**Kick-off: automatic tape applying conveyor line**

Our sheet-metal plants stick double-coated tape on steel trays by hand, slowly and crookedly. The group's automation team will build an automatic tape applying conveyor line for these cells, 12 a year. Its own fitters will maintain them.

**The work.** The trays are U-shaped, 358 mm long and 304 mm wide, of 1.2 mm galvanised sheet, 1.7 kg each. One side wall is 100 mm high, the other 55 mm, and each ends in a 12 mm inward lip. The low wall has two 30 mm holes, centred 28 mm up. A wall may stand 0.5 mm out of true, a lip 1 mm. Tape goes along both lips and both outer walls, and the holes stay open. The tape is 0.12 mm thick with its liner, comes on 76.2 mm cores, and can be slit from 6 to 15 mm wide.

**Targets**
- 4 trays a minute, loaded and lifted off by hand; 15 kg of work on the line.
- Tape ends at most 3.5 mm past the tray, and pressed down.
- At least 75 trays a roll; rolls changed without tools.
- Trays carried 850 to 1,050 mm above the floor.
- Within 2.4 m long, 1.3 m wide and 1.85 m high. At most 150 kg without trays, the limit of our platform lift.
- 230 V single phase, 450 W; air at 0.5 MPa; dry hall, 10 to 30 °C. Bolting to the floor is allowed.
- It withstands 250 N from someone leaning on the control box or a tape unit, and 150 N on guides and guards.
- Finger gaps to ISO 13854, no reach to moving blades from the working places, and an emergency stop near each place.
- €20,000 each in parts and labour.

**Means.** We have sawing, turning, milling, grinding, sheet-metal work, welding and printing in house. Regular suppliers do casting, forging, moulding, extrusion, gear cutting, springs, heat treatment and coatings, and the usual automation catalogues are open to us.

# The design

**What the trays ask**

Four strips per tray, at four a minute, leaves 15 s for everything, including the operator's hands. The low wall sets the tape widths. Its holes end 43 mm up and the wall ends at 55 mm, so a 15 mm tape can't pass between. That wall gets a 6 mm tape, 3 mm above the holes. The other three tapes are 15 mm wide. On a lip, 10 mm lies flat and the rest is turned down over the edge.

**A row of trays past four fixed heads**

One layout holds each tray still and moves the heads along it. That needs four axes of over 358 mm, and each head has to start and cut its own strip. I run the trays as a row past fixed heads instead. The tapes run on across the gaps, and all cutting happens at one station.

Two upright heads serve the lips and two flat heads serve the walls. The upright ones lean 3.5° outward, so that the plane of their reels runs down onto the lip. The far flat head stands 32 mm lower, for the low wall.

**A frame under 150 kg**

The frame needs about 15 m of 40 x 40 section and 3.9 m of 80 x 40. In slotted aluminium profile that is about 42 kg; in 3 mm steel tube it is 73 kg. The machine comes to about 125 kg in profile, so steel would take it to 156 kg. Profile also needs no welding jig, and its slots let heads, guides and sensors be set in place.

Trays ride at 954 mm. The control box stands on two braced arms at gantry height, clear of the loading end. A 250 N push there would tip a free-standing machine: 1,226 N x 0.276 m to the edge of the feet / 1.5 m = 226 N. Six floor anchors hold it.

**Driving without slip**

A flat belt can creep on its drum, and the controller must count off the way from the knives to the end presses. Two toothed belts, 320 mm apart, carry 66 cross slats at 63.5 mm. Each slat is a 2 mm aluminium bar under 3 mm of rubber.

With 150 N of work, 27 N of belts and slats and 30 N from the lip rollers, sliding on HDPE at a friction of 0.3 takes 62 N. Tape and rollers add about 16 N. At the pulley's 40.4 mm pitch radius, 78 N needs 3.2 N m; the drive gives 5.5 N m.

A 90 W gearmotor turns at 45 rpm. Coupled directly it would give 190 mm/s; a chain from 24 to 11 teeth gives 415 mm/s, or 0.9 s a tray. The chain pulls 5.5 N m / 22.5 mm = 244 N, a small load for the 6004 bearings. The price is a speed ripple of 1 - cos(180°/11) = 4 %.

The HDPE strips have one fixed hole and slots elsewhere. Over 1,120 mm and 10 °C they grow about 2.2 mm; the slots allow 3 mm each way.

**Following a wall that wanders**

Guide rollers stand 1 mm off each wall. A tray 0.5 mm narrow on both sides can lie against one roller, which leaves its other wall 2 mm in. A fixed press roller with a tyre squeezed by 1 mm would lose contact. So each press roller rides on a sprung arm that follows 2 mm in and 5 mm out. The spring's 29 N acts at 56 mm against 96 mm, which gives 17 N at the roller, less the pull of the tape.

The lip rollers are sprung too: 48 N x 28/89 = 15 N, for lips 1.2 mm low to 7 mm high. They also hold the tray down. A lone tray grips with (16.7 + 30) N x 0.6 = 28 N, against 16 N of drag.

**Two reels, one motor**

Each head pays out tape and winds up liner. Two motors a head would need eight motors and eight drivers. The cost aim rules that out: one stepper drives both reels through three 44-tooth gears, a little fast, and each hub slips under a spring plunger. Two hubs at about 0.08 N m need 0.16 N m; the stepper is rated at 0.8 N m.

A 110 mm roll on an 84 mm core holds π/4 x (110² - 84²) / 0.12 = 33 m, or 89 trays at 370 mm. The core slides by hand over a sponge ring in the hub.

**Cutting in a 12 mm gap**

A PVC rod with magnets keeps 12 mm between trays. One blade in the middle would leave 6 mm ends, too long. A 5 mm gap would suit one blade, but a 5 mm rod can't hold the 6 mm magnets. So each knife has two 1 mm blades on a 6 mm carrier, which pass 2 mm from the trays and cut out 8 mm of tape.

Two laser beams a knife both meet the rod only within 1 mm of the right place. The belts creep up at 15 mm/s, and the knives may fall only when all four beams agree. A twin-rod cylinder with two 10 mm bores gives 2 x 78.5 mm² x 0.5 MPa = 78 N. A suction finger takes the offcut to a collecting box. Sponge-faced presses then lay the ends down on lip and wall.

**Making twelve a year**

That volume pays for drilling jigs but not for castings. Plates are laser-cut, then drilled and tapped in jigs, so their outlines stay flat. Bars are sawn from stock sizes. Rollers and hubs are turned from bar. The chain guard is printed in nylon, since its closed curved wall would need welding in sheet. Only the silicone tyres need moulds, and those are small two-part ones. Actuators, belts, pulleys, sprockets and controls are bought.

**Cables, assembly and service**

Cables leave through the floor of the box into a trough, then follow the profiles in three looms. Hoses to moving slides end in free bows. The vacuum enters the finger on its pivot axis, so swinging doesn't drag its hose.

The stand is built, levelled and anchored first; then come shafts, belts, slats and drive. Heads and cutters are built on the bench and screwed on. The belts have pin joints and can be opened in place. The front of the box lifts off with its panel still connected.

**Check**

The model doesn't yet have three changes called for below: it still has the thin wiper pads and the short suction cups, and it has no hood.

- *Rate:* to be tested. The machine's share is about 6 s of the 15 s.
- *15 kg of work:* met, 3.2 of 5.5 N m.
- *Tape ends:* 2 mm plus 1 mm of error is 3 mm, met if the belts stop as intended and both trays lie within 0.5 mm of the rod, which the beams can't see; this, stopping and pressing down are to be tested.
- *Tape clear of the holes:* met, by 3 mm.
- *Tray tolerances:* met at the rollers, within their travel. Missed at the end wipers and the suction fingers: the wipers' pads are squeezed by only 1.5 mm, and the suction cups just reach a wall in its true place, so both lose one that stands 2 mm in. Before release the wipers must reach further, and the cups must be longer and softer. But a thicker pad, squeezed by 3.5 mm, comes down on the edge of a true tray with more than half of its 6 mm nose, and catches the end press's pad if the press comes down first. A wiper that closes on the wall from outside has to be worked out; that it reaches a wall 2 mm in, and doesn't jam on one that stands out, has to be tested. And a cup 2.5 mm longer meets a true wall about 6° before the end of the swing, and is dragged some 2 mm over the adhesive. A cup that bears this, or a finger that comes straight in, has to be worked out and tried.
- *Rolls:* met, 89 trays; changed by hand.
- *Carrying height:* met, 954 mm.
- *Size:* met, 2,153 x 1,128 x 1,645 mm without the hood. Over a waiting tray that adds at least 50 mm of length, of the 247 mm left; its height when open is to be checked.
- *Mass:* met by estimate, 125 kg without the hood; to be weighed with it.
- *Supply:* not shown. About 440 W by estimate (24 V supply at its full 10 A 267 W, motor 150 W, its brake 20 W), without the inverter's losses; the real 24 V loads have to be added up, and the whole measured. All actuators are sized at 0.5 MPa.
- *Temperature:* met, if the strips are fitted near 20 °C.
- *Leaning loads:* tipping is met by the anchors: at the top of the box, 250 N x 1.645 m less the weight's 338 N m leaves 73 N m, about 165 N on the three anchors of one side; sway of the gantry, heads, guides and guards is to be tested.
- *Finger gaps:* missed at the cylinders that press the tape ends and the slides that carry them, which close open gaps with 78 N and 113 N; they come under the hood below. Roller arms and side guides stand 25 mm over the slats, and only bending rubber passes under the guide plates and collecting boxes. The side guides reach over the last 10 mm of the rigid bars, and 11 mm packings would leave only 12 mm there, so theirs are 24 mm high. The liner clamps also close with 78 N, but open by only 3 mm, and the gap behind their pads grows to no more than 6 mm: too little to admit a finger.
- *Reach to blades:* missed. The cutters are open toward the outfeed, which keeps them easy to clean and set; that side must be fenced or screened before use, by a hood over cutters, collecting boxes and outfeed whose interlock stops knives, fingers and presses while it is open. Its panels, hinges and interlock have to be worked out. Lifting it for each tray takes some of the operator's 9 s, and its weight some of the 25 kg in hand.
- *Emergency stops:* met, three: on the loading end of the control box, beside the near post and on the far rail, each within 0.8 m along the line of the end it serves.
- *Cost:* not costed; parts and hours, with the hood's, have to be priced against the €20,000 before release. Profile, laser-cut plate, bought actuators and one stepper a head serve it.

The offcuts are the other weak spot. They add a swinging finger on each side, and boxes that may be emptied only with the machine stopped and vented.

design.py (build123d, millimetres) builds the pieces and their assembly, and ends with product, the parts list, where each made piece names the folder of its shop programs. Its other words: bodies: what moves as one, the first standing still; joins: how the copies of a body hold; joints: a tree, each at 0 in the pose drawn; stops: copies that meet at the end of a range; loops: pins that close a linkage; couples: gears, screws, belts and cables; springs: their two ends; cables: drawn only; order: each copy with the way it comes from, and how far; show: about six seconds of the product at work; stands: false if it is held, hung or bolted down; mounted: what a wall, door or bench holds; carries: the load of its use; yearly: how many are made in a year; spec: the ratings, loads, sizes and flows of such a product; drives: what moves each axis; tools: tool points with their payload. Part 1 of 6:

FILE: design.py
"""Automatic tape applying conveyor line: a slat conveyor on two timing belts, four tape heads, two cutter units and a control box."""
import math
from collections import defaultdict, namedtuple
from contextlib import contextmanager
from functools import cache
from itertools import cycle, groupby

from build123d import *


# ---------------------------------------------------------------- sizes

# Slotted profile, 40 mm grid, slot 8
GRID = 40
SLOT_MOUTH, SLOT_LIP, SLOT_WIDTH, SLOT_SHOULDER, SLOT_DEPTH, SLOT_FLOOR = 8.2, 4.3, 20, 8.5, 12.2, 13.2
CORE_D, CORNER_VOID, VOID_WALL, WEB_VOID = 6.8, 6, 2, (15, 22)
SEAT_D, END_THREAD = 14, 28  # the head of an M8 frame screw passes the lips and bears on the floor of the slot

# Stand and gantry
LEG_PITCH, LEG_Z, LEG_LENGTH = 910, 70, 795
LEG_XS = (-LEG_PITCH, 0, LEG_PITCH)
RAIL_Y, RAIL_LENGTH = 240, 1940
RAIL_Z = LEG_Z + LEG_LENGTH
AXIS_Z, RAIL_TOP = RAIL_Z + GRID, RAIL_Z + 2 * GRID
UPPER_SLOT_Z, LOWER_SLOT_Z = AXIS_Z + GRID / 2, AXIS_Z - GRID / 2
INNER_Y, OUTER_Y = RAIL_Y - GRID / 2, RAIL_Y + GRID / 2
RUNG_LENGTH, RUNG_ZS = 2 * INNER_Y, (145, 545)
TIE_LENGTH = LEG_PITCH - GRID
POST_XS, POST_LENGTH = (180, 620), 400
GANTRY_TOP = RAIL_TOP + POST_LENGTH
BEAM_ZS = (1190, GANTRY_TOP - GRID / 2)
BAY_X0, BAY_X1 = POST_XS[0] + GRID / 2, POST_XS[1] - GRID / 2
ARM_Y, ARM_LENGTH, ARM_X = 90, 480, POST_XS[0] - GRID / 2
BRACE_ANGLE, BRACE_LENGTH = 20, 400
BRACKET_LEG, BRACKET_WALL, BRACKET_WIDTH, BRACKET_HOLE = 35, 5, 30, 20
BRACE_Z = BEAM_ZS[0] - BRACKET_HOLE * math.tan(math.radians(BRACE_ANGLE))
BRACE_RISE = GANTRY_TOP - GRID - BRACE_Z
LINK_T, LINK_WIDTH, LINK_PITCH = 5, 24, 50
FOOT_D, FOOT_PAD_D, FOOT_TAIL, FOOT_STUD, FOOT_PAD, FOOT_PLATE_T = 72, 46, 74, 75, 14, 3
HAMMER_HEAD = (SLOT_WIDTH - 0.4, 7.9)  # longer across its corners than the slot is wide, so that it stops after a quarter turn

# Conveyor
PITCH, BELT_TEETH, PULLEY_TEETH = 12.7, 336, 20  # H-section timing belt, 1 inch wide
BELT_Y, BELT_WIDTH, BELT_T, BELT_TOOTH = 160, 25.4, 2.25, (6.1, 4.4, 2.25)  # tooth: root, tip, height
PULLEY_D, PULLEY_WIDTH = 79.5, 28
CENTRES = (BELT_TEETH - PULLEY_TEETH) * PITCH / 2
DRIVE_X = 1005
IDLER_X = DRIVE_X - CENTRES
BELT_R = PULLEY_D / 2 + BELT_T
IDLER_FLANGE_D, IDLER_FLANGE_GAP = 87, 27  # ISO 5294 for an H 100 belt
SLAT_WIDTH, SLAT_T, SLAT_LENGTH, FACING_T, FACING_LENGTH, FACING_HOLE = 20, 2, 330, 3, 426, 7
SLATS, SLAT_TEETH, FIRST_SLAT_TOOTH = 66, 5, 166  # one pitch is 11 teeth: there the belts have their joints
CLEAT_WIDTH, CLEAT_T = 6, 2  # welded on the belt over a tooth, with an M3 insert; it lifts the slat over the idler's flanges
WORK_Z = AXIS_Z + BELT_R + CLEAT_T + SLAT_T + FACING_T
CROSS_BAR, CROSS_BAR_XS = 20, (-840, -280, 280, 840)
BED_LENGTH, BED_WIDTH, BED_T, BED_Z = 1900, RUNG_LENGTH - 1, 4, UPPER_SLOT_Z + CROSS_BAR / 2
STRIP_YS, STRIP_T, STRIP_SCREW_Y, STRIP_GROWTH = (132.5, 172.5), 3.5, 140, 6  # the teeth of the belts slide on the strips
NOSE_X, NOSE_D, NOSE_HEIGHT, NOSE_LENGTH = 940, 15, 9.5, 260
SAFE_GAP = 25  # ISO 13854, for a finger: the roller arms and side guides stand so far over the slats, and the bed begins so far under them
RAMP_ANGLE, RAMP_KNEE, RAMP_LENGTH, RAMP_WIDTH, RAMP_R = 30, 5, 32, 286, 6  # the bed is bent down between the idlers
OUTFEED_X, OUTFEED_Y, OUTFEED_PITCH = 778, 122, 32
GROMMET_BORE, GROMMET_HOLE, GROMMET_D, GROMMET_LIP, RAIL_WALL = 6.5, 10, 13, 1.5, 3  # for their leads, in the far rail
BLOCK_LENGTH, BLOCK_CHAMFER, TAKE_UP_CHAMFER, BLOCK_CLEAR_D, BEARING_RECESS = 75, 8, 3, 28, 4
BEARING_6004, BEARING_688 = (20, 27, 42, 12), (8, 10.6, 16, 5)  # bore, inner ring, outside, width
SHAFT_SEAT, ROLLER_SEAT = [(d - tight, width) for (_, _, d, width), tight in ((BEARING_6004, 0.02), (BEARING_688, 0.01))]  # N7: the outer rings are pressed in
TAKE_UP_LENGTH, TAKE_UP_SLOT, TAKE_UP_TRAVEL, TAKE_UP_START = 120, 20.2, 72, 26
SHAFT_D, JOURNAL_D, SHAFT_NEAR, SHAFT_FAR = 25, 20, -OUTER_Y, 306
BEARING_FACE_Y = OUTER_Y - BEARING_RECESS
SHOULDER_Y = BEARING_FACE_Y - BEARING_6004[3]
CLIP_GROOVE_D, CLIP_GROOVE_W, CLIP_T = 19, 1.3, 1.2  # DIN 471 for a 20 mm shaft
PULLEY_KEY, SPROCKET_KEY = (8, 7, 25, 4), (6, 6, 18, 3.5)  # DIN 6885: width, height, length, depth in the shaft
AXLE_END, AXLE_D, COLLAR_WIDTH = 256, 19.95, 12
AXLE_SHOULDER = BELT_Y - PULLEY_WIDTH / 2 - 1
MOTOR_X, MOTOR_Z, MOTOR_SQUARE, MOTOR_LENGTH, GEARHEAD_LENGTH = 843, 802, 90, 170, 75
SHAFT_OFFSET = 18  # a 90 mm parallel-shaft gearhead has its shaft so far from the middle of its four holes
TERMINAL_BOX, ENCODER_D, ENCODER_LENGTH = (22, 50, 60), 58, 30
MOTOR_BOLTS, MOTOR_PLATE_T, MOTOR_SLOT_PITCH = 104 / math.sqrt(2), 10, 60  # four holes on a 104 mm circle
CHAIN_Y, CHAIN_LINKS, MOTOR_TEETH, SHAFT_TEETH, SPROCKET_LENGTH, TOOTH_WIDTH = 287, 48, 24, 11, 22, 7.2  # No. 40 chain
SPROCKET_Y = CHAIN_Y - TOOTH_WIDTH / 2
GUARD_RS, GUARD_DEPTH, GUARD_WALL, GUARD_BOSS_D, GUARD_BACK_T = (62, 34), 39, 3, 16, 2
GUARD_SCREWS = [(x - MOTOR_X, z - MOTOR_Z) for x, z in ((LEG_PITCH, 835), (955, LOWER_SLOT_Z))]  # inside the loop of the chain
MOTOR_EARTH_V = 45

# Work
TRAY_LENGTH, TRAY_WIDTH, TRAY_T, TRAY_LIP, TRAY_PITCH, TRAY_X, TRAYS = 358, 304, 1.2, 12, 370, -753, 5
TRAY_HEIGHTS = {"near": 100, "far": 55}
TRAY_HOLE_D, TRAY_HOLE_X, TRAY_HOLE_Z = 30, 147, 28
TRAY_FLOOR_HOLES, TRAY_FLOOR_HOLE_D = ((-120, 110), (-50, 105), (-25, 105), (125, 95), (-125, 13), (125, 13)), 4
WALL_Y, TRAY_GAP = TRAY_WIDTH / 2, TRAY_PITCH - TRAY_LENGTH
SPACER_D, SPACER_LENGTH, SPACER_RISE = TRAY_GAP, 302, 8.5
MAGNETS, MAGNET_PITCH = {"Magnet": (1, 6, 3), "Small magnet": (-1, 4, 2)}, TRAY_WIDTH - TRAY_LIP - TRAY_T  # way, diameter, thickness; over the end flanges of a tray
TAPE_WIDTH, TAPE_T, LIP_LAP = 15, 0.12, 10  # double-coated film with its liner; so much of the upper tape lies on the lip
NARROW_WIDTH, NARROW_MARGIN = 6, 3  # the low wall has 12 mm between its holes and its lip: it takes a narrow tape, so far above the holes
LIP_ZS = {side: WORK_Z + height for side, height in TRAY_HEIGHTS.items()}

# Side guides and press rollers
PACKING_D, PACKING_T = 20, 11
DECK_T = 10
DECK_Z = WORK_Z + SAFE_GAP - DECK_T  # the side guides lie on the guide plates
GUIDE_PLATE_XS, GUIDE_PLATE_YS, GUIDE_SLOT_XS, GUIDE_SLOT_YS = (-60, 140), (176, 296), (-20, 100), (222, 284)  # only the rubber ends of the slats pass under it
GUIDE_T, GUIDE_WIDTH, GUIDE_Y, GUIDE_XS, GUIDE_FLARE, GUIDE_FLARE_ANGLE = 25, 38, WALL_Y + 3, (-105, 135), 88, 40
GUIDE_SCREW_XS, GUIDE_SCREW_Y, PHOTOCELL_X = (-40, 20, 80), 184, 115
ROLLER_D, ROLLER_BORE, SHIM_T, THICK_WASHER = 25, 13, 2, (6.4, 17, 3)
ROLLER_LENGTHS = {"near guide": 76, "near press": 41, "far guide": 31, "far press": 31}
RACE_TUBE_D, RACE_TUBE_BORE = 10.5, 8.5
WHEEL_D, WHEEL_T, WHEEL_LIFT, WASHER_T = 36, 10, 1.5, 1.6
TYRE_D, TYRE_FLANGE_D, TYRE_SQUEEZE, TYRE_ZS = 33, 39, 1, {"near": (-24, 6), "far": (-13, 6)}  # heights from the lip
WAIST_D, TYRE_GRIP = 22, 1.2  # the tyre is stretched onto the waist of its roller, between two shoulders
ROLLER_XS, ROLLER_YS = {"guide": 165, "press": 503}, {"guide": WALL_Y + 1 + ROLLER_D / 2, "press": WALL_Y - TYRE_SQUEEZE + TYRE_D / 2}
ROLLER_ARM_T, ROLLER_ARM_WIDTH, ROLLER_ARM_Z = 8, 20, WORK_Z + SAFE_GAP
ARM_BLOCK, ARM_BLOCK_X, ARM_BLOCK_SCREWS, ROLLER_ARM_KNEE_Y = (40, 20), 222, 20, 205  # the arm of a guide roller is screwed to the rail on this block

# Sprung arms of the press rollers, under the flat heads
NIP_PIVOT, NIP_KNEE, NIP_ARM_GAP = (50, -125), 60, 1  # u, v on the head; the knee, the stop and the spring lie so far along u from the pivot
NIP_TRAVEL, NIP_STOP, NIP_STOP_HEAD = (-2, 5), 40, 7  # at the roller, outward: from the head of an M4 screw to the tip of the screw that guides the spring
NIP_SPRING, NIP_SPRING_WIRE, NIP_SPRING_D, NIP_SPRING_COILS, NIP_SPRING_FREE, NIP_SPRING_FITTED = 56, 1, 8, 7, 23, 16  # 29 N, 17 N at the roller
NIP_SEAT, NIP_SEAT_SCREWS = (28, 12, 10), 18
NIP_SPINDLE, PIVOT_SEAT_D, PIVOT_SHOULDER_D, PIVOT_TIGHT, PIVOT_END_PLAY = 20, 12, 16, 0.04, 0.2

# Tape heads: u along the belts, v from the lower reel to the upper, w out of the plate
HEAD_X, UPRIGHT_Z, FLAT_Y, FLAT_Z = 357, 1312, 377, 1030
LEAN = 3.5  # the upright heads lean outward on their brackets, so that the plane of the reels runs down onto the lip
PLATE_T, PLATE_TOP = 10, GANTRY_TOP - UPRIGHT_Z
UPRIGHT_US, UPRIGHT_BOTTOM = (BAY_X0 - HEAD_X + 0.5, BAY_X1 - HEAD_X - 0.5), -140
FLAT_US, FLAT_BOTTOM = (-112, 191), -147
NOTCH, NOTCH_R = ((110, PLATE_TOP), (96, 10), (48, -37), (-42, -37), (-112, PLATE_TOP)), 25
GEAR_MODULE, GEAR_TEETH, GEAR_WIDTH, GEAR_BACKLASH, GEAR_W = 1.5, 44, 8, 0.15, -9.8
GEAR_CENTRES = GEAR_MODULE * GEAR_TEETH
GEAR_TIP_D = GEAR_MODULE * (GEAR_TEETH + 2)
REEL_VS = (0, 2 * GEAR_CENTRES)
BAR_WIDTH, BAR_VS, BAR_SCREWS = 60, (-92, 178), ((-18, -78), (18, -78))
STEPPER_SQUARE, STEPPER_LENGTH, STEPPER_BOLTS, STEPPER_PILOT, STEPPER_SHAFT = 60, 56, 50, 36, 8  # 60 mm stepper frame
SPINDLE_D, SPINDLE_THREAD, REEL_SPINDLE, SLEEVE_D, SLEEVE_SHOULDER_D = 8, 11, 35, 16, 30
CORE_BORE, HUB_D, HUB_LENGTH, HUB_FLANGE_D, HUB_FLANGE_T, HUB_W = 76.2, 75.8, 27.5, 82, 1.5, 0.5  # a 3 inch card core slides on the hub
CORE_RING, RING_GROOVE_D, RING_GROOVE_ZS = (68, 5), 68.2, (2, 8)  # bore and cord of the sponge ring that grips the core
HUB_CHAMFER, HUB_FINGER_R, HUB_FINGER_D, HUB_FINGER_ANGLE = 2, 24, 6, 60
PLUNGER_Z, PLUNGER_ANGLE, PLUNGER_LENGTH, PLUNGER_PIN, DRAG_GROOVE_D, DRAG_GROOVE_W = 21, 50, 20, (2.7, 1.5), 14, 3
MOTOR_BOSS_D, MOTOR_GEAR_LENGTH, MOTOR_GEAR_SCREW_Z = 18, 17, 12.5
ROLL_D, TAPE_W = 110, HUB_W + HUB_FLANGE_T
FLAT_ZS = {"near": FLAT_Z, "far": WORK_Z + TRAY_HOLE_Z + TRAY_HOLE_D / 2 + NARROW_MARGIN - TAPE_W}
DROP = {side: FLAT_Z - z for side, z in FLAT_ZS.items()}  # the head at the low wall stands so much lower
TAPE_ANGLE, LINER_N = 55, 1
PIN_D, PIN_STEM, PIN_FLANGE_D, PIN_FLANGE_T, TAPE_PLAY = 6, 9, 10, 1.5, 0.1
TAPE_PINS, LINER_PIN_S, REEL_PIN, TAPE_SENSOR = ((3, -65), (10, -120)), 68, (64, -30), (0, -44)
CHUTE_LENGTH, CHUTE_T, CHUTE_HEIGHT, CHUTE_R, CHUTE_ROD_S = 80, 14, 25, 5, 20
FENCE, LINER_BAR_S = (75, -111), 152  # start along the tape, middle across it
LINER_SIDES = {"upright": -1, "flat": 1}  # the side of the liner on which its bar stands
ROD_D, ROD_HOLE, ROD_LENGTH, ROD_W, ROD_POST_D, ROD_POST_HEIGHT, ROD_POST_N = 8, 8.2, 76, 22, 16, 33, 72
BRAKE_S, BRAKE_OPEN, ANVIL, PAD = 97, 3, (14, 30, 20), (8, 42, 16)  # the pad opens too little to admit a finger, and meets the anvil 7 mm before the stroke ends
LIP_ROLLER_U, LIP_ROLLER_D, LIP_ROLLER_WIDTH, LIP_ROLLER_RING, LIP_SQUEEZE = 111, 26, 17, 10, 0.5
LIP_ARM, LIP_ARM_KNEE, LIP_ARM_WIDTH, LIP_ARM_SPINDLE, LIP_ARM_RANGE = (89, 17), 25, 16, 12, (-0.8, 4.6)  # reach and rise from the roller to the pivot
LIP_SPRING, LIP_SPRING_WIRE, LIP_SPRING_D, LIP_SPRING_COILS, LIP_SPRING_FREE, LIP_SPRING_FITTED = 28, 1.2, 10, 7, 31, 20  # 48 N, 15 N at the roller
SEAT_BLOCK, SEAT_SCREWS = (24, 12, 12), 14
HANGER_WIDTH, HANGER_SCREW_VS = 20, (-125, -100)
STAND_LEGS, STAND_WALL, STAND_ZS, STAND_SCREW_XS = (50, 40), 10, (903, 992), (22, 39)
STAND_X, STAND_WEB_Y, GUSSET_REACHES = HEAD_X + FLAT_US[1], OUTER_Y + 26, {"near": 150, "far": 90}
HEAD_BLOCK_Y, HEAD_BLOCK_LENGTH, HEAD_BLOCK_T, HEAD_BLOCK_HEIGHT, SHELF_WIDTH, SHELF_T = 263, 82, 18, 46, 26, 8
HEAD_BLOCK_YS, HEAD_BLOCK_LOW_Z, HEAD_PILLAR_X = (2 * HEAD_BLOCK_Y - STAND_WEB_Y, STAND_WEB_Y), 1008, 275

# Air actuators
TWIN_WIDTH, TWIN_T, TWIN_BASE, TWIN_PLATE, TWIN_RODS, TWIN_TOOL_HOLES, TWIN_MOUNT_HOLES, TWIN_FRONT_HOLES = 42, 17, 58, 8, 18, 32, 34, 20
TWIN_GAP = 3  # the rods show between the body and the end plate
SHORT_STROKE, MIDDLE_STROKE, LONG_STROKE, SLIDE_STROKE, SWING = 10, 30, 50, 20, 90
SLIDE_LENGTH, SLIDE_WIDTH, SLIDE_BODY, SLIDE_HEIGHT, SLIDE_HOLES, SLIDE_TOOL_X, SLIDE_SIDE_XS = 80, 46, 13, 22, (-30, 10), -19, (0, 24)
ROTARY_SQUARE, ROTARY_D, ROTARY_LENGTH, ROTARY_BOLTS, ROTARY_FLANGE, ROTARY_TABLE_D, ROTARY_TABLE = 44, 40, 48, 35, 6, 26, 9.1

# Cutter units
CUTTER_X = POST_XS[1] + GRID / 2
CUTTER_FACE = CUTTER_X + PLATE_T
CUTTER_INNER_Y, CUTTER_BOTTOM, CUTTER_LEG_Y, CUTTER_LEG_BOTTOM = 16, 1170, 214, 1050
CUTTER_SCREWS = ((50, BEAM_ZS[1]), (RAIL_Y, 1300), (RAIL_Y, 1210))
OUTER_SLIDE, INNER_SLIDE, KNIFE_Y = (238, 1134), (60, 1195), 129  # y, z
KNIFE_STROKES, KNIFE_REACH = {"near": MIDDLE_STROKE, "far": LONG_STROKE}, 20  # at the end of its stroke a cylinder's face stands so far above the lip
KNIFE_ZS = {side: LIP_ZS[side] + KNIFE_REACH + stroke for side, stroke in KNIFE_STROKES.items()}
TOOL_DROP = TWIN_BASE + SLIDE_TOOL_X  # from the middle of a slide table to the face of its short cylinder
HOLDER_T, HOLDER_REACH, HOLDER_WIDTH, BLADE_SCREW_PITCH = 10, 40, 42, 24
BLADE_T, BLADE_BEVEL, BLADE_HEIGHT, BLADE_YS = 1, 20, 51, (-20, 30)  # y from the middle of the cylinder
BLADE_RAKE, BLADE_PLAY, BLADE_SCREWS = 20, 2, [(22, -13), (22, -2)]  # each blade passes 2 mm from the end of its tray
CARRIER_T, CARRIER_YS, CARRIER_HEIGHT, CARRIER_NECK = TRAY_GAP - 2 * (BLADE_PLAY + BLADE_T), (-89, 5), 52, (14, 27)
BLADE_X = CUTTER_FACE + TWIN_T - HOLDER_REACH - BLADE_T - CARRIER_T / 2
PRESS_WIDTH, PRESS_T, PRESS_TAIL, PAD_LENGTH, PAD_T, PAD_SQUEEZE = 12, 8, 21, 24, 6, 1.5
PRESS_X = CUTTER_FACE + SLIDE_HEIGHT + TWIN_T / 2
PRESS_Y, WIPER_Y, WIPER_LIFT = WALL_Y - TRAY_LIP / 2, WALL_Y + PAD_T - PAD_SQUEEZE + PRESS_WIDTH / 2, 6
GAP_SENSOR, GAP_SENSOR_FOOT, GAP_SENSOR_SCREW_Y = (20, 12, 32), 3, 20
GAP_WINDOW, GAP_SENSOR_YS = 1, (46, 106)  # a knife's two beams both meet the spacer rod only within 1 mm of the middle; y of their screws
SENSOR_BOX, SENSOR_BOX_SCREWS, SENSOR_PORTS, SENSOR_PORT = (30, 64, 18), 40, 18, (8, 5, 12)  # port: diameter, length, height
ROTARY_AT, SWING_X, SWING_T = (293, 1110), 590, 8  # y, z; the swing plate stands behind the post
SIDE_PLATE_Y, SIDE_PLATE_Z, SIDE_PLATE_HEIGHT, SIDE_PLATE_SCREWS = OUTER_SLIDE[0] + SLIDE_WIDTH / 2, 1118, 50, 30
CRANK_R, CRANK_WIDTH, CRANK_SCREWS, CRANK_ANGLE, ROD_LINK_T, ROD_LINK_WIDTH = 22, 16, (-8, 8), 155, 5, 12
LINK_PIN, BUSH = (5, 6, 8), (8, 10, 15, 1)  # shoulder, its length, thread; bore, outside, flange, its thickness
FINGER_Y, FINGER_RISE, FINGER_T, FINGER_WIDTH, FINGER_LENGTH = 168, 18, 6, 16, 45  # its pivot stands 18 above the lip when the slide is down
CUP_D, CUP_HEIGHT, CUP_NIPPLE, CUP_THREAD, CUP_BORE = 3.5, FINGER_Y - FINGER_WIDTH / 2 - WALL_Y, (4, 4), 4, 1  # nipple: diameter, height
CUP_XS, CUP_COUNTS = (22, 29, 36), {"near": 3, "far": 1}  # the narrow offcut takes one cup, and the other holes are plugged
BIN_LENGTH, BIN_YS, BIN_Z, BIN_HEIGHT, BIN_T, BIN_EAR, BIN_GAP = 81, (166, 218), 962, 42, 2, 258, 0.3  # only the rubber ends of the slats pass under it
BIN_NOTCH = (16, 16)  # width, height of its sill: the suction finger swings through it

# Control box
BOX_X, BOX_LENGTH, BOX_DEPTH, BOX_HEIGHT, BOX_T, BOX_RETURN = -68, 500, 220, 300, 1.5, 24
PANEL_AT, PANEL_FACE, PANEL_CUT = (-134, 147), (215, 161), (197, 143)  # 7 inch touch panel
PANEL_BOLTS = (170, 153)  # it is screwed on from inside
COUNTER_AT, COUNTER_CUT = (218, 258), 45  # DIN 48 x 48
BUTTON_X, BUTTON_ZS, BUTTON_HOLE = 218, (150, 100), 22.5  # 22 mm control devices
WINDOWS = (((-241, -14), (30, 250)), ((170, 243), (30, 283)))  # x, z of the openings in the shell, behind the lift-off front
FRONT_GAP, FRONT_FLANGE, FRONT_SCREW_Y, FRONT_SCREW_ZS = 0.5, 24, -95, (40, 260)  # its flange is screwed to the fan end
KEYHOLE_XS, KEYHOLE_Z, KEYHOLE_D, KEYHOLE_SLOT, KEYHOLE_SLIDE = (10, 225), 10, 5.5, 2.8, 6
KEYHOLE_NECK, KEYHOLE_HEAD = (2.5, 1.9), (4.5, 1)  # diameter, length
BOX_SCREW_XS, COVER_SCREW_XS, COVER_SCREW_Z = (-210, 200), (-220, 220), 14
GLAND_XS, GLAND_Y, GLAND_HOLE = tuple(range(-195, 166, 30)), 40, 16.2
FAN_AT, FAN_SQUARE, FAN_BOLTS, STOP_AT, ISOLATOR_AT = (55, 215), 80, 71.5, (-5, 140), (72, 70)
VENT_XS, VENT_Z, VENT_SLOT = tuple(range(110, 201, 10)), 70, (50, 4)
MOUNT_LENGTH, MOUNT_HEIGHT, MOUNT_FOOT, MOUNT_T, MOUNT_Y, MOUNT_SCREW_XS, MOUNT_SCREW_Y = 470, 248, 34, 2, -50, (-180, 180), 21
DIN_ROWS = {"Upper": (-35, 200, 360), "Lower": (-48, 68, 360), "Short": (190, 150, 80)}  # x, height, length
DIN_ENDS, DIN_GAPS = {"Upper": 15, "Lower": 15, "Short": 6}, {"Upper": 12, "Lower": 4, "Short": 0}  # the warm devices stand apart
SHELL_STUD, COVER_STUD, FRONT_STUD, STUD_D, STUD_LENGTH, LUG_T = (-225, 10), (-120, 150), (-120, 238), 4, 8, 1.3  # earth studs in the floor, the cover and the front
ISLAND_Y, ISLAND_SCREWS, ISLAND_HEIGHT, ISLAND_T, VALVE_PITCH, FILTER_X, FILTER_SCREWS = 78, 100, 100, 22, 9, 400, 100

# Cable ways
TROUGH_XS, TROUGH_YS, TROUGH_Z, TROUGH_WALLS, TROUGH_SCREW_XS = (-280, 110), (0, ARM_Y - GRID / 2), 1248, (30, 89), (-250, 80)
HOLDER_BORES, HOLDER_WALL = {"Loom holder": 26, "Cable holder": 12}, 2
POST_HOLDER_ZS, RAIL_HOLDER_XS, BEAM_HOLDER_XS, HOSE_HOLDER_Y = (1080, 1170), (280, 480, 640), (270, 480), 168
INLET_X, INLET_BOX, STATION_X, STATION_BOX, STATION_HANG, RAIL_BOX_SCREWS = 70, (70, 62, 70), 716, (68, 68, 60), 40, 86  # mains inlet and a stop station, on the far rail
SLIM_STATION, SLIM_STATION_SCREWS = (38, 48, 48), 66  # the stop station on the operator's side, between the cross beams of the cutters

# ---------------------------------------------------------------- holes and sketches

X, Y, Z = Vector(1, 0, 0), Vector(0, 1, 0), Vector(0, 0, 1)
ON_BASE = (Align.CENTER, Align.CENTER, Align.MIN)
THREAD_PITCH = {3: 0.5, 4: 0.7, 5: 0.8, 6: 1, 8: 1.25, 10: 1.5}
TAP_DRILL = {3: 2.5, 4: 3.3, 5: 4.2, 6: 5, 8: 6.8, 10: 8.5}
CLEARANCE = {3: 3.4, 4: 4.5, 5: 5.5, 6: 6.6, 8: 9}
POINT = 0.3  # height of a drill's point for each mm of its diameter

Bore = namedtuple("Bore", "kind at along d depth top", defaults=[0])


def holes(kind, points, along, d, depth, top=0):
    """Holes of one size. kind: plain, blind, flat, reamed, tapped (through), blind tapped, or countersunk to the diameter top."""
    return [Bore(kind, Vector(p), along, d, depth, top) for p in points]


def drilled_depth(hole):
    return hole.depth + 3 * THREAD_PITCH[hole.d] if hole.kind == "blind tapped" else hole.depth


def drill(table):
    """Cuts a table of holes into the part that is being built."""
    for (kind, d, depth, top), alike in groupby(table, lambda h: (h.kind, h.d, h.depth, h.top)):
        alike = list(alike)
        with Locations([Plane(h.at, z_dir=h.along) for h in alike]):
            Cylinder(d / 2, depth, align=ON_BASE, mode=Mode.SUBTRACT)
            if kind == "countersunk":
                Cone(top / 2, d / 2, (top - d) / 2, align=ON_BASE, mode=Mode.SUBTRACT)
            if kind in ("blind", "blind tapped"):
                core = TAP_DRILL[d] if kind == "blind tapped" else d
                Cylinder(core / 2, drilled_depth(alike[0]), align=ON_BASE, mode=Mode.SUBTRACT)
                with Locations((0, 0, drilled_depth(alike[0]))):
                    Cone(core / 2, 0, POINT * core, align=ON_BASE, mode=Mode.SUBTRACT)


def in_plate(kind, points, d, t):
    return holes(kind, [(x, y, t) for x, y in points], -Z, d, t)


def frame_screw_seats(points, along, depth=GRID):
    return holes("plain", points, along, CLEARANCE[8], depth) + holes("plain", points, along, SEAT_D, SLOT_LIP)


def end_threads(length, points=((0, 0),), ends=(0, 1)):
    return [h for end in ends for h in holes("blind tapped", [(x, y, end * length) for x, y in points], -Z if end else Z, 8, END_THREAD)]


def square(size):
    return [(x * size / 2, y * size / 2) for x in (-1, 1) for y in (-1, 1)]


def polar(r, angle):
    return Vector(r * math.cos(math.radians(angle)), r * math.sin(math.radians(angle)))


def on_tape(s, n):
    """u, v of the place that lies s along the slanted run of the tape and n across it."""
    p = polar(s, -TAPE_ANGLE) + polar(n, 90 - TAPE_ANGLE)
    return p.X, p.Y


def profile_section(cells=1):
    """The slotted profile, 40 wide and one or two cells high."""
    half = [(SLOT_MOUTH / 2, 0), (SLOT_MOUTH / 2, SLOT_LIP), (SLOT_WIDTH / 2, SLOT_LIP), (SLOT_WIDTH / 2, SLOT_SHOULDER), (SLOT_FLOOR / 2, SLOT_DEPTH)]
    slot = half + [(-x, y) for x, y in reversed(half)]
    ys, top = [(k - (cells - 1) / 2) * GRID for k in range(cells)], cells * GRID / 2
    mouths = [Location((0, -top), 0), Location((0, top), 180)] + [Location((s * GRID / 2, y), s * 90) for s in (-1, 1) for y in ys]
    inset = 2 * VOID_WALL + CORNER_VOID
    with BuildSketch() as section:
        Rectangle(GRID, cells * GRID)
        with Locations(mouths):
            Polygon(*slot, align=None, mode=Mode.SUBTRACT)
        with Locations([(0, y) for y in ys]):
            Circle(CORE_D / 2, mode=Mode.SUBTRACT)
        with GridLocations(GRID - inset, cells * GRID - inset, 2, 2):
            Rectangle(CORNER_VOID, CORNER_VOID, mode=Mode.SUBTRACT)
        if cells == 2:
            Rectangle(*WEB_VOID, mode=Mode.SUBTRACT)
            Rectangle(GRID - 3 * VOID_WALL, SLOT_WIDTH - 3 * VOID_WALL, mode=Mode.SUBTRACT)
    return section.sketch


def profile(length, table, cells=1):
    with BuildPart() as part:
        extrude(profile_section(cells), length)
        drill(table)
    return part.part


def plate(outline, t, table=()):
    with BuildPart() as part:
        extrude(outline, t, dir=Z)
        drill(table)
    return part.part


def rectangle(xs, ys, r=0):
    with BuildSketch() as outline:
        with Locations((sum(xs) / 2, sum(ys) / 2)):
            Rectangle(xs[1] - xs[0], ys[1] - ys[0])
        if r:
            fillet(outline.vertices(), r)
    return outline.sketch


def both(size):
    return -size / 2, size / 2


def link(x0, x1, width):
    with BuildSketch() as outline:
        with Locations(((x0 + x1) / 2, 0)):
            SlotCenterToCenter(x1 - x0, width)
    return outline.sketch


def steps_outline(steps, start=0, edge=0.5):
    """r, z along a turned outside of (diameter, length) steps, with a chamfer on every outer corner."""
    points, z = [], start
    for k, (d, length) in enumerate(steps):
        r = d / 2
        first, last = k == 0 or steps[k - 1][0] < d, k == len(steps) - 1 or steps[k + 1][0] < d
        points += [(r - edge, z), (r, z + edge)] if first and edge else [(r, z)]
        z += length
        points += [(r, z - edge), (r - edge, z)] if last and edge else [(r, z)]
    return points


def half_section(outline, bore=0):
    with BuildSketch(Plane.XZ) as section:
        Polygon((bore / 2, outline[0][1]), *outline, (bore / 2, outline[-1][1]), align=None)
    return section.sketch


def turned(outline, bore=0, table=()):
    with BuildPart() as part:
        revolve(half_section(outline, bore), Axis.Z)
        drill(table)
    return part.part


def block(xs, ys, zs, mode=Mode.ADD):
    with Locations((sum(xs) / 2, sum(ys) / 2, sum(zs) / 2)):
        Box(abs(xs[1] - xs[0]), abs(ys[1] - ys[0]), abs(zs[1] - zs[0]), mode=mode)


def peg(points, along, d, length, mode=Mode.ADD):
    with Locations([Plane(p, z_dir=along) for p in points]):
        Cylinder(d / 2, length, align=ON_BASE, mode=mode)


def tangent(a, ra, b, rb):
    """Ends of the straight run from one wheel to the next; a radius is negative where the run turns to the right."""
    a, b = Vector(a), Vector(b)
    heading = math.degrees(math.atan2((b - a).Y, (b - a).X) - math.asin((rb - ra) / (b - a).length))
    return a - polar(ra, heading + 90), b - polar(rb, heading + 90)


def threaded_band(wheels, t):
    """The side view of a tape of thickness t that is led past (centre, radius) wheels."""
    with BuildSketch() as band:
        with BuildLine():
            ends = []
            for e in (-t / 2, t / 2):
                runs = [tangent(a, ra + e, b, rb + e) for (a, ra), (b, rb) in zip(wheels, wheels[1:])]
                for run in runs:
                    Line(*run)
                for (p, q), (r, _) in zip(runs, runs[1:]):
                    TangentArc(q, r, tangent=q - p)
                ends.append((runs[0][0], runs[-1][1]))
            for p, q in zip(*ends):
                Line(p, q)
        make_face()
    return band.sketch


@cache
def gear_outline():
    """Involute spur teeth, 20 degrees."""
    pitch_r, pressure = GEAR_CENTRES / 2, math.radians(20)
    root_r, tip_r, step = pitch_r - 1.25 * GEAR_MODULE, GEAR_TIP_D / 2, 360 / GEAR_TEETH

    def half_angle(r):
        a = math.acos(pitch_r * math.cos(pressure) / r)
        return math.degrees((math.pi * GEAR_MODULE - 2 * GEAR_BACKLASH) / (4 * pitch_r) + math.tan(pressure) - pressure - math.tan(a) + a)

    with BuildSketch() as teeth:
        with BuildLine():
            for k in range(GEAR_TEETH):
                for side in (-1, 1):
                    ThreePointArc(*[polar(r, k * step + side * half_angle(r)) for r in (root_r, pitch_r, tip_r)])
                Line(*[polar(tip_r, k * step + side * half_angle(tip_r)) for side in (-1, 1)])
                Line(polar(root_r, k * step + half_angle(root_r)), polar(root_r, (k + 1) * step - half_angle(root_r)))
        make_face()
    return teeth.sketch


def bent_strip(points, t, plane, r=None):
    """The section of a sheet of thickness t whose middle follows points, bent to an inside radius of r, or else of t."""
    with BuildSketch(plane) as section:
        with BuildLine():
            FilletPolyline(*points, radius=(r or t) + t / 2)
        trace(line_width=t)
    return section.sketch


# ---------------------------------------------------------------- stand and gantry

LEG_HOLES = (frame_screw_seats([(0, -GRID / 2, z - LEG_Z) for z in RUNG_ZS], Y) + end_threads(LEG_LENGTH, ends=[1])
             + holes("blind tapped", [(0, 0, 0)], Z, 10, 35))
POST_HOLES = frame_screw_seats([(0, -GRID / 2, z - RAIL_TOP) for z in BEAM_ZS], Y) + end_threads(POST_LENGTH, ends=[0])
RUNG_HOLES = end_threads(RUNG_LENGTH)
CROSS_BEAM_HOLES = RUNG_HOLES + frame_screw_seats([(-GRID / 2, 0, INNER_Y)], X)
TOP_BEAM_HOLES = CROSS_BEAM_HOLES + frame_screw_seats([(GRID / 2, 0, INNER_Y + y) for y in (-ARM_Y, ARM_Y)], -X)
TIE_HOLES = end_threads(TIE_LENGTH, ends=[0])
GANTRY_BEAM_LENGTH = BAY_X1 - BAY_X0
GANTRY_BEAM_HOLES = end_threads(GANTRY_BEAM_LENGTH)
BOX_ARM_HOLES = end_threads(ARM_LENGTH, ends=[0])


def rail_holes(side):
    along = lambda x: x + RAIL_LENGTH / 2
    return (frame_screw_seats([(0, GRID, along(x)) for x in LEG_XS], -Y, 2 * GRID) + frame_screw_seats([(0, -GRID, along(x)) for x in POST_XS], Y, 2 * GRID)
            + frame_screw_seats([(side * GRID / 2, GRID / 2, along(x)) for x in CROSS_BAR_XS], -side * X) + end_threads(RAIL_LENGTH, [(0, y) for y in both(GRID)]))


@cache
def make_near_rail():
    return profile(RAIL_LENGTH, rail_holes(-1), cells=2)


LEAD_HOLE = holes("plain", [(GRID / 2, 0, OUTFEED_X + RAIL_LENGTH / 2)], -X, GROMMET_HOLE, GRID)


def make_far_rail():
    with BuildPart() as part:
        add(mirror(make_near_rail(), Plane.YZ, mode=Mode.PRIVATE))
        drill(LEAD_HOLE)
    return part.part


def make_grommet():
    return turned(steps_outline([(GROMMET_D, GROMMET_LIP), (GROMMET_HOLE, RAIL_WALL), (GROMMET_D, GROMMET_LIP)], -RAIL_WALL - GROMMET_LIP, edge=0), GROMMET_BORE)


def make_leg():
    return profile(LEG_LENGTH, LEG_HOLES)


def make_post():
    return profile(POST_LENGTH, POST_HOLES)


def make_rung():
    return profile(RUNG_LENGTH, RUNG_HOLES)


def make_cross_beam():
    return profile(RUNG_LENGTH, CROSS_BEAM_HOLES)


def make_top_beam():
    return profile(RUNG_LENGTH, TOP_BEAM_HOLES)


def make_tie():
    return profile(TIE_LENGTH, TIE_HOLES)


def make_gantry_beam():
    return profile(GANTRY_BEAM_LENGTH, GANTRY_BEAM_HOLES)


def make_box_arm():
    return profile(ARM_LENGTH, BOX_ARM_HOLES)


def make_brace():
    slope = polar(1, BRACE_ANGLE)
    with BuildPart() as part:
        extrude(profile_section().moved(Pos(0, 0, -GRID)), BRACE_LENGTH + GRID)
        split(bisect_by=Plane((0, 0, 0), z_dir=(0, -slope.Y, slope.X)))
        split(bisect_by=Plane((0, 0, BRACE_RISE / slope.Y), z_dir=(0, -slope.X, -slope.Y)))
    return part.part


BRACKET_HOLES = (holes("plain", [(BRACKET_HOLE, 0, BRACKET_WIDTH / 2)], Y, CLEARANCE[6], BRACKET_WALL)
                 + holes("plain", [(0, BRACKET_HOLE, BRACKET_WIDTH / 2)], X, CLEARANCE[6], BRACKET_WALL))


def angle_section(a, b, wall):
    with BuildSketch() as section:
        Polygon((0, 0), (a, 0), (a, wall), (wall, wall), (wall, b), (0, b), align=None)
    return section.sketch


def make_angle_bracket():
    return plate(angle_section(BRACKET_LEG, BRACKET_LEG, BRACKET_WALL), BRACKET_WIDTH, BRACKET_HOLES)


def make_brace_link():
    return plate(link(0, LINK_PITCH, LINK_WIDTH), LINK_T, in_plate("plain", [(0, 0), (LINK_PITCH, 0)], CLEARANCE[6], LINK_T))


def make_tie_plate():
    return plate(link(-LINK_PITCH, LINK_PITCH, LINK_WIDTH), LINK_T, in_plate("plain", [(k * LINK_PITCH, 0) for k in (-1, 0, 1)], CLEARANCE[6], LINK_T))


def make_levelling_foot():
    with BuildPart() as part:
        with BuildSketch():
            with BuildLine():
                out, back = tangent((0, 0), FOOT_D / 2, (FOOT_TAIL, 0), 14), tangent((FOOT_TAIL, 0), 14, (0, 0), FOOT_D / 2)
                Line(*out), Line(*back)
                ThreePointArc(out[1], (FOOT_TAIL + 14, 0), back[0]), ThreePointArc(back[1], (-FOOT_D / 2, 0), out[0])
            make_face()
            with Locations((FOOT_TAIL, 0)):
                Circle(6, mode=Mode.SUBTRACT)
        extrude(amount=FOOT_PLATE_T)
        revolve(half_section([(FOOT_PAD_D / 2, 0), (FOOT_PAD_D / 2, 9), (9, FOOT_PAD), (5, FOOT_PAD), (5, FOOT_PAD + FOOT_STUD)]), Axis.Z)
    return part.part


def make_floor_anchor():  # what lies in the floor is left out
    with BuildPart() as part:
        revolve(half_section([(5, -FOOT_PLATE_T), (5, 0), (10, 0), (10, 1.5)]), Axis.Z)
        with BuildSketch():
            RegularPolygon(7.5, 6, major_radius=False)
        extrude(amount=7)
    return part.part


# ---------------------------------------------------------------- conveyor

STRIP_SCREWS = [(x, y) for x in CROSS_BAR_XS for y in (-STRIP_SCREW_Y, STRIP_SCREW_Y)]
CROSS_BAR_HOLES = end_threads(RUNG_LENGTH) + holes("blind tapped", [(0, CROSS_BAR / 2, INNER_Y + y) for y in (-STRIP_SCREW_Y, STRIP_SCREW_Y)], -Y, 4, 13)
STRIP_SLOTS = [(x, STRIP_SCREW_Y) for x in CROSS_BAR_XS if x != CROSS_BAR_XS[1]]  # one hole fixes the strip; the slots let it grow when it is warm
STRIP_HOLE = in_plate("plain", [(CROSS_BAR_XS[1], STRIP_SCREW_Y)], CLEARANCE[4], STRIP_T)


def make_cross_bar():
    return plate(rectangle(both(CROSS_BAR), both(CROSS_BAR)), RUNG_LENGTH, CROSS_BAR_HOLES)


OUTFEED_CELLS = [(OUTFEED_X + x, OUTFEED_Y) for x in both(OUTFEED_PITCH)]
OUTFEED_HOLES = in_plate("tapped", OUTFEED_CELLS, 8, BED_T)


def bed_blank():
    return plate(rectangle(both(BED_LENGTH), both(BED_WIDTH), 2), BED_T, in_plate("plain", STRIP_SCREWS, CLEARANCE[4], BED_T))


def make_bed():
    """At the loading end a ramp meets the slats, so that a finger between two of them is lifted out and finds no edge."""
    root = Vector(-BED_LENGTH / 2, BED_T / 2)
    knee = root - X * RAMP_KNEE
    with BuildPart() as part:
        add(bed_blank())
        extrude(bent_strip([root, knee, knee - polar(RAMP_LENGTH, RAMP_ANGLE)], BED_T, Plane.XZ, RAMP_R), RAMP_WIDTH / 2, both=True)
        drill(OUTFEED_HOLES)
    return part.part


def sponge_strip(width, height, length):
    """A length of D-section strip that lies along x."""
    with BuildPart() as part:
        with BuildSketch(Plane.YZ):
            with Locations((0, height - width / 2)):
                Circle(width / 2)
                Rectangle(width, height, align=(Align.CENTER, Align.MAX))
            split(bisect_by=Plane.XZ, keep=Keep.BOTTOM)
        extrude(amount=length / 2, both=True)
    return part.part


def make_nose_bar():
    """It keeps crumbs on the bed from the drive, and gives way to a finger that a slat brings along."""
    return sponge_strip(NOSE_D, NOSE_HEIGHT, NOSE_LENGTH)


def make_wear_strip():
    """Both ends slope like the bed's ramp, so that it fits either side."""
    slope = polar(1, RAMP_ANGLE)
    with BuildPart() as part:
        with BuildSketch():
            add(rectangle(both(BED_LENGTH), STRIP_YS))
            with Locations(STRIP_SLOTS):
                SlotCenterToCenter(STRIP_GROWTH, CLEARANCE[4], mode=Mode.SUBTRACT)
        extrude(amount=STRIP_T)
        for end in (-1, 1):
            split(bisect_by=Plane((end * BED_LENGTH / 2, 0, 0), z_dir=(-end * slope.Y, 0, -slope.X)))
        drill(STRIP_HOLE)
    return part.part


SLAT_SCREWS = [(x, 0) for x in (-BELT_Y, BELT_Y)]
SLAT_HOLES = in_plate("plain", SLAT_SCREWS, CLEARANCE[3], SLAT_T)


def make_slat():
    """It ends just past its screws, so that nothing rigid runs along the rails or under the collecting boxes."""
    return plate(rectangle(both(SLAT_LENGTH), both(SLAT_WIDTH)), SLAT_T, SLAT_HOLES)


def make_slat_facing():
    """Rubber of 80 Shore A: it grips the trays, and its free ends bend aside for a finger."""
    return plate(rectangle(both(FACING_LENGTH), both(SLAT_WIDTH)), FACING_T, in_plate("plain", SLAT_SCREWS, FACING_HOLE, FACING_T))


def slat_seats():
    """For each slat its place on the back of a belt, seen from the near side, and the way out of the belt."""
    run, seats = round(CENTRES / PITCH), []
    for k in range(SLATS):
        returning, tooth = divmod((FIRST_SLAT_TOOTH + k * SLAT_TEETH) % BELT_TEETH, BELT_TEETH // 2)
        out = polar(1, 90 - max(tooth - run, 0) * 360 / PULLEY_TEETH)
        place = X * (min(tooth, run) * PITCH - CENTRES / 2) + out * BELT_R
        seats.append((-place, -out) if returning else (place, out))
    return seats


def end_block_outline(length, corner):
    with BuildSketch() as outline:
        Rectangle(length, 2 * GRID, align=(Align.MIN, Align.CENTER))
        chamfer(outline.vertices().group_by(Axis.X)[-1], corner)
    return outline.sketch


def end_block_holes(length, grip):
    points = [(length, y, GRID / 2) for y in both(GRID)]
    return holes("flat", points, -X, SEAT_D, length - grip) + holes("plain", [(0, y, z) for _, y, z in points], X, CLEARANCE[8], grip)


BEARING_X, BLOCK_GRIP, TAKE_UP_GRIP = DRIVE_X - RAIL_LENGTH / 2, 62, 42
BEARING_BLOCK_HOLES = end_block_holes(BLOCK_LENGTH, BLOCK_GRIP)
TAKE_UP_HOLES = end_block_holes(TAKE_UP_LENGTH, TAKE_UP_GRIP) + holes("plain", [(TAKE_UP_LENGTH, 0, GRID / 2)], -X, CLEARANCE[8], 18)


def make_bearing_block():
    with BuildPart() as part:
        extrude(end_block_outline(BLOCK_LENGTH, BLOCK_CHAMFER), GRID)
        peg([(BEARING_X, 0, 0)], Z, BLOCK_CLEAR_D, GRID, Mode.SUBTRACT)
        peg([(BEARING_X, 0, GRID)], -Z, SHAFT_SEAT[0], OUTER_Y - SHOULDER_Y, Mode.SUBTRACT)  # seat of a 6004 bearing
        chamfer(part.edges().filter_by(GeomType.CIRCLE).group_by(Axis.Z)[-1], 0.4)
        drill(BEARING_BLOCK_HOLES)
    return part.part


def make_take_up_block():
    with BuildPart() as part:
        extrude(end_block_outline(TAKE_UP_LENGTH, TAKE_UP_CHAMFER), GRID)
        extrude(link(TAKE_UP_START, TAKE_UP_START + TAKE_UP_TRAVEL, TAKE_UP_SLOT), GRID, mode=Mode.SUBTRACT)
        drill(TAKE_UP_HOLES)
    return part.part


DRIVE_SHAFT_OUTLINE = steps_outline([(JOURNAL_D, -SHOULDER_Y - SHAFT_NEAR), (SHAFT_D, 2 * SHOULDER_Y), (JOURNAL_D, SHAFT_FAR - SHOULDER_Y)], SHAFT_NEAR)
CLIP_GROOVES = (-BEARING_FACE_Y - CLIP_GROOVE_W, BEARING_FACE_Y)
KEYWAYS = ((-BELT_Y, SHAFT_D, PULLEY_KEY), (BELT_Y, SHAFT_D, PULLEY_KEY), (SPROCKET_Y + SPROCKET_LENGTH / 2 - 1, JOURNAL_D, SPROCKET_KEY))


def make_drive_shaft():
    with BuildPart() as part:
        revolve(half_section(DRIVE_SHAFT_OUTLINE), Axis.Z)
        for z in CLIP_GROOVES:
            revolve(half_section([(SHAFT_D / 2, z), (SHAFT_D / 2, z + CLIP_GROOVE_W)], CLIP_GROOVE_D), Axis.Z, mode=Mode.SUBTRACT)
        for z, d, (width, height, length, depth) in KEYWAYS:
            with BuildSketch(Plane((d / 2 - depth, 0, z), x_dir=Z, z_dir=X)):
                SlotOverall(length, width)
            extrude(amount=height, mode=Mode.SUBTRACT)
    return part.part


AXLE_OUTLINE = steps_outline([(AXLE_D, AXLE_END - AXLE_SHOULDER), (SHAFT_D, 2 * AXLE_SHOULDER), (AXLE_D, AXLE_END - AXLE_SHOULDER)], -AXLE_END)
AXLE_HOLES = holes("tapped", [(AXLE_D / 2, 0, y) for y in (-RAIL_Y, RAIL_Y)], -X, 8, AXLE_D)


def make_idler_axle():
    return turned(AXLE_OUTLINE, table=AXLE_HOLES)


MOTOR_PLATE_SCREWS = [(x, z - MOTOR_Z) for x in both(MOTOR_SLOT_PITCH) for z in (LOWER_SLOT_Z, UPPER_SLOT_Z)]

GEARHEAD_SCREWS = [(x, y - SHAFT_OFFSET) for x, y in square(MOTOR_BOLTS)]
MOTOR_PLATE_HOLES = (holes("countersunk", [(x, y, MOTOR_PLATE_T) for x, y in GEARHEAD_SCREWS + MOTOR_PLATE_SCREWS], -Z, CLEARANCE[6], MOTOR_PLATE_T, 13.5)
                     + in_plate("tapped", [(0, MOTOR_EARTH_V)], 6, MOTOR_PLATE_T))
GEARHEAD_THREADS = holes("flat", [(x, y, 0) for x, y in GEARHEAD_SCREWS], -Z, 6, 16)


def make_motor_plate():
    """It is drawn about the gearhead's shaft."""
    with BuildPart() as part:
        extrude(rectangle(both(MOTOR_SQUARE + 6), (-SHAFT_OFFSET - MOTOR_SQUARE / 2 - 3, RAIL_TOP - MOTOR_Z), 3), MOTOR_PLATE_T)
        peg([(0, 0, 0)], Z, 36, MOTOR_PLATE_T, Mode.SUBTRACT)
        drill(MOTOR_PLATE_HOLES)
    return part.part


def make_gearhead():
    with BuildPart() as part:
        extrude(rectangle(both(MOTOR_SQUARE), [y - SHAFT_OFFSET for y in both(MOTOR_SQUARE)], 5), -GEARHEAD_LENGTH)
        peg([(0, 0, 0)], Z, 34, 6)
        peg([(0, 0, 6)], -Z, 15.1, 36, Mode.SUBTRACT)
        drill(GEARHEAD_THREADS)
    return part.part


def make_conveyor_motor():
    depth, width, length = TERMINAL_BOX
    with BuildPart() as part:
        extrude(rectangle(both(MOTOR_SQUARE), both(MOTOR_SQUARE), 8), -MOTOR_LENGTH)
        block((MOTOR_SQUARE / 2, MOTOR_SQUARE / 2 + depth), both(width), (-length / 2, -1.5 * length))  # terminal box
    return part.part


def make_motor_encoder():
    return turned(steps_outline([(ENCODER_D, ENCODER_LENGTH)], edge=1))


def make_gearhead_shaft():
    with BuildPart() as part:
        peg([(0, 0, -30)], Z, 15, SPROCKET_Y + SPROCKET_LENGTH - OUTER_Y + 30)
        block((4, 9.5), both(5), (SPROCKET_Y - OUTER_Y + 1, SPROCKET_Y - OUTER_Y + 21))  # 5 x 5 key
    return part.part


def pitch_radius(teeth):
    return PITCH / 2 / math.sin(math.pi / teeth)


def sprocket_thread(hub, key_top):
    return holes("flat", [(hub / 2, 0, SPROCKET_LENGTH - 7)], -X, 5, hub / 2 - key_top)


def sprocket(teeth, bore, key_width, hub, key_top):
    r = pitch_radius(teeth)
    with BuildPart() as part:
        with BuildSketch():
            Circle(r + 3.2)
            with PolarLocations(r, teeth):
                Circle(4.05, mode=Mode.SUBTRACT)
                Polygon((-1.4, -3.8), (4, -6), (4, 6), (-1.4, 3.8), align=None, mode=Mode.SUBTRACT)
        extrude(amount=TOOTH_WIDTH)
        peg([(0, 0, 0)], Z, hub, SPROCKET_LENGTH)
        peg([(0, 0, 0)], Z, bore, SPROCKET_LENGTH, Mode.SUBTRACT)
        block((0, key_top), both(key_width), (0, SPROCKET_LENGTH), Mode.SUBTRACT)
        drill(sprocket_thread(hub, key_top))
    return part.part


MOTOR_HUB, SHAFT_HUB = (48, 9.8), (32, 12.8)  # diameter, and the top of the keyway to DIN 6885


def make_motor_sprocket():
    return sprocket(MOTOR_TEETH, 15, 5, *MOTOR_HUB)


def make_shaft_sprocket():
    return sprocket(SHAFT_TEETH, JOURNAL_D, SPROCKET_KEY[0], *SHAFT_HUB)


CHAIN_WHEELS = ((Vector(0, 0), pitch_radius(MOTOR_TEETH)), (Vector(DRIVE_X - MOTOR_X, AXIS_Z - MOTOR_Z), pitch_radius(SHAFT_TEETH)))


def chain_rollers():
    """The middles of the rollers, and for each sprocket the angle at which one of them is seated."""
    (a, ra), (b, rb) = CHAIN_WHEELS
    out, back = tangent(a, ra, b, rb), tangent(b, rb, a, ra)
    angle = lambda p: math.degrees(math.atan2(p.Y, p.X))
    wrap, run = (angle(back[0] - b) - angle(out[1] - b)) % 360, (out[1] - out[0]).length / PITCH
    legs = [(run, lambda f: out[0] + (out[1] - out[0]) * f), (wrap / 360 * SHAFT_TEETH, lambda f: b + polar(rb, angle(out[1] - b) + f * wrap)),
            (run, lambda f: back[0] + (back[1] - back[0]) * f), ((1 - wrap / 360) * MOTOR_TEETH, lambda f: a + polar(ra, angle(back[1] - a) + f * (360 - wrap)))]
    rollers, seated, s, step = [], [], 0, sum(n for n, _ in legs) / CHAIN_LINKS
    for pitches, point in legs:
        seated.append(point(s / pitches))
        while s < pitches and len(rollers) < CHAIN_LINKS:
            rollers.append(point(s / pitches))
            s += step
        s -= pitches
    return rollers, angle(seated[3] - a), angle(seated[1] - b)


def round_the_sprockets(ra, rb):
    (a, _), (b, _) = CHAIN_WHEELS
    with BuildSketch() as outline:
        with BuildLine():
            out, back = tangent(a, ra, b, rb), tangent(b, rb, a, ra)
            Line(*out), Line(*back)
            TangentArc(out[1], back[0], tangent=out[1] - out[0]), TangentArc(back[1], out[0], tangent=back[1] - back[0])
        make_face()
    return outline.sketch


def make_chain():  # the link plates are drawn as two bands
    with BuildPart() as part:
        with BuildSketch(Plane.XY.offset(4), Plane.XY.offset(-7)):
            for e, mode in ((5.5, Mode.ADD), (-5.5, Mode.SUBTRACT)):
                add(round_the_sprockets(*[r + e for _, r in CHAIN_WHEELS]), mode=mode)
        extrude(amount=3)
        peg([p - Z * 8 for p in chain_rollers()[0]], Z, 7.9, 16)
    return part.part


def make_chain_guard():
    """z = 0 is its outer face, and its rim stands all round on the guard back."""
    with BuildPart() as part:
        extrude(round_the_sprockets(*GUARD_RS), GUARD_DEPTH, dir=Z)
        with BuildSketch(Plane.XY.offset(GUARD_WALL)):
            add(round_the_sprockets(*[r - GUARD_WALL for r in GUARD_RS]))
        extrude(amount=GUARD_DEPTH, dir=Z, mode=Mode.SUBTRACT)
        peg([(u, v, 0) for u, v in GUARD_SCREWS], Z, GUARD_BOSS_D, GUARD_DEPTH)
        drill(in_plate("plain", GUARD_SCREWS, CLEARANCE[6], GUARD_DEPTH))
    return part.part


def make_guard_back():
    shafts = [h for (centre, _), d in zip(CHAIN_WHEELS, (22, 24)) for h in in_plate("plain", [(centre.X, centre.Y)], d, GUARD_BACK_T)]
    return plate(round_the_sprockets(*GUARD_RS), GUARD_BACK_T, shafts + in_plate("plain", GUARD_SCREWS, CLEARANCE[6], GUARD_BACK_T))


PULLEY_THREAD = holes("flat", [(PULLEY_D / 2, 0, 0)], -X, 5, PULLEY_D / 2 - 10)


def pulley_teeth():
    with BuildSketch() as teeth:
        Circle(PULLEY_D / 2)
        with PolarLocations(PULLEY_D / 2, PULLEY_TEETH):
            Polygon((-2.6, -2.1), (0.2, -3.1), (0.2, 3.1), (-2.6, 2.1), align=None, mode=Mode.SUBTRACT)
    return teeth.sketch


def make_drive_pulley():
    with BuildPart() as part:
        extrude(pulley_teeth(), PULLEY_WIDTH / 2, both=True)
        Cylinder(SHAFT_D / 2, PULLEY_WIDTH, mode=Mode.SUBTRACT)
        block((0, 15.8), both(PULLEY_KEY[0]), both(PULLEY_WIDTH), Mode.SUBTRACT)
        drill(PULLEY_THREAD)
    return part.part


def make_idler():
    with BuildPart() as part:
        extrude(pulley_teeth(), PULLEY_WIDTH / 2, both=True)
        peg([(0, 0, -IDLER_FLANGE_GAP / 2 - 1), (0, 0, IDLER_FLANGE_GAP / 2)], Z, IDLER_FLANGE_D, 1)
        Cylinder(BEARING_6004[1] / 2 + 0.05, PULLEY_WIDTH + 2, mode=Mode.SUBTRACT)
    return part.part


def ring(bore, d, length, start=0):
    return turned([(d / 2, start), (d / 2, start + length)], bore)


def make_idler_bearing():
    return ring(JOURNAL_D, BEARING_6004[1], PULLEY_WIDTH + 2, -PULLEY_WIDTH / 2 - 1)


COLLAR_THREAD = holes("flat", [(16, 0, COLLAR_WIDTH / 2)], -X, 5, 8)


def make_shaft_collar():
    return turned(steps_outline([(32, COLLAR_WIDTH)]), JOURNAL_D, COLLAR_THREAD)


CLEAT_THREADS = [h for place, out in slat_seats() for h in holes("flat", [place + out * CLEAT_T], -out, 3, 5.5)]


def make_timing_belt():  # its teeth are drawn on the straight runs only
    root, tip, height = BELT_TOOTH
    r, half = PULLEY_D / 2, round(CENTRES / PITCH / 2) - 2
    tooth = ((-root / 2, r), (-tip / 2, r - height), (tip / 2, r - height), (root / 2, r))
    teeth = [Vector(-CENTRES / 2, r), *[Vector(k * PITCH + x, y) for k in range(-half, half + 1) for x, y in tooth], Vector(CENTRES / 2, r)]
    with BuildPart() as part:
        with BuildSketch():
            with BuildLine():
                for run in (1, -1):
                    Polyline(*[p * run for p in teeth])
                    ThreePointArc(teeth[-1] * run, (run * (CENTRES / 2 + r), 0), teeth[0] * -run)
            inside = make_face(mode=Mode.PRIVATE)
            SlotCenterToCenter(CENTRES, 2 * BELT_R)
            with Locations([Plane(place, x_dir=out, z_dir=Z) for place, out in slat_seats()]):
                Rectangle(2 * CLEAT_T, CLEAT_WIDTH)
            add(inside, mode=Mode.SUBTRACT)
        extrude(amount=BELT_WIDTH / 2, both=True)
        drill(CLEAT_THREADS)
    return part.part


def make_pulley_key():
    return plate(link(*both(PULLEY_KEY[2] - PULLEY_KEY[0]), PULLEY_KEY[0]), PULLEY_KEY[1])


def make_sprocket_key():
    return plate(link(*both(SPROCKET_KEY[2] - SPROCKET_KEY[0]), SPROCKET_KEY[0]), SPROCKET_KEY[1])


def make_circlip():
    with BuildPart() as part:
        with BuildSketch():
            Circle(12.5)
            Circle(CLIP_GROOVE_D / 2, mode=Mode.SUBTRACT)
            Rectangle(15, 3, align=(Align.MIN, Align.CENTER), mode=Mode.SUBTRACT)
        extrude(amount=CLIP_T)
    return part.part


def make_shaft_bearing_inner():
    return ring(BEARING_6004[0], BEARING_6004[1], BEARING_6004[3])


def make_shaft_bearing_outer():
    return ring(BEARING_6004[1] + 0.1, BEARING_6004[2], BEARING_6004[3])
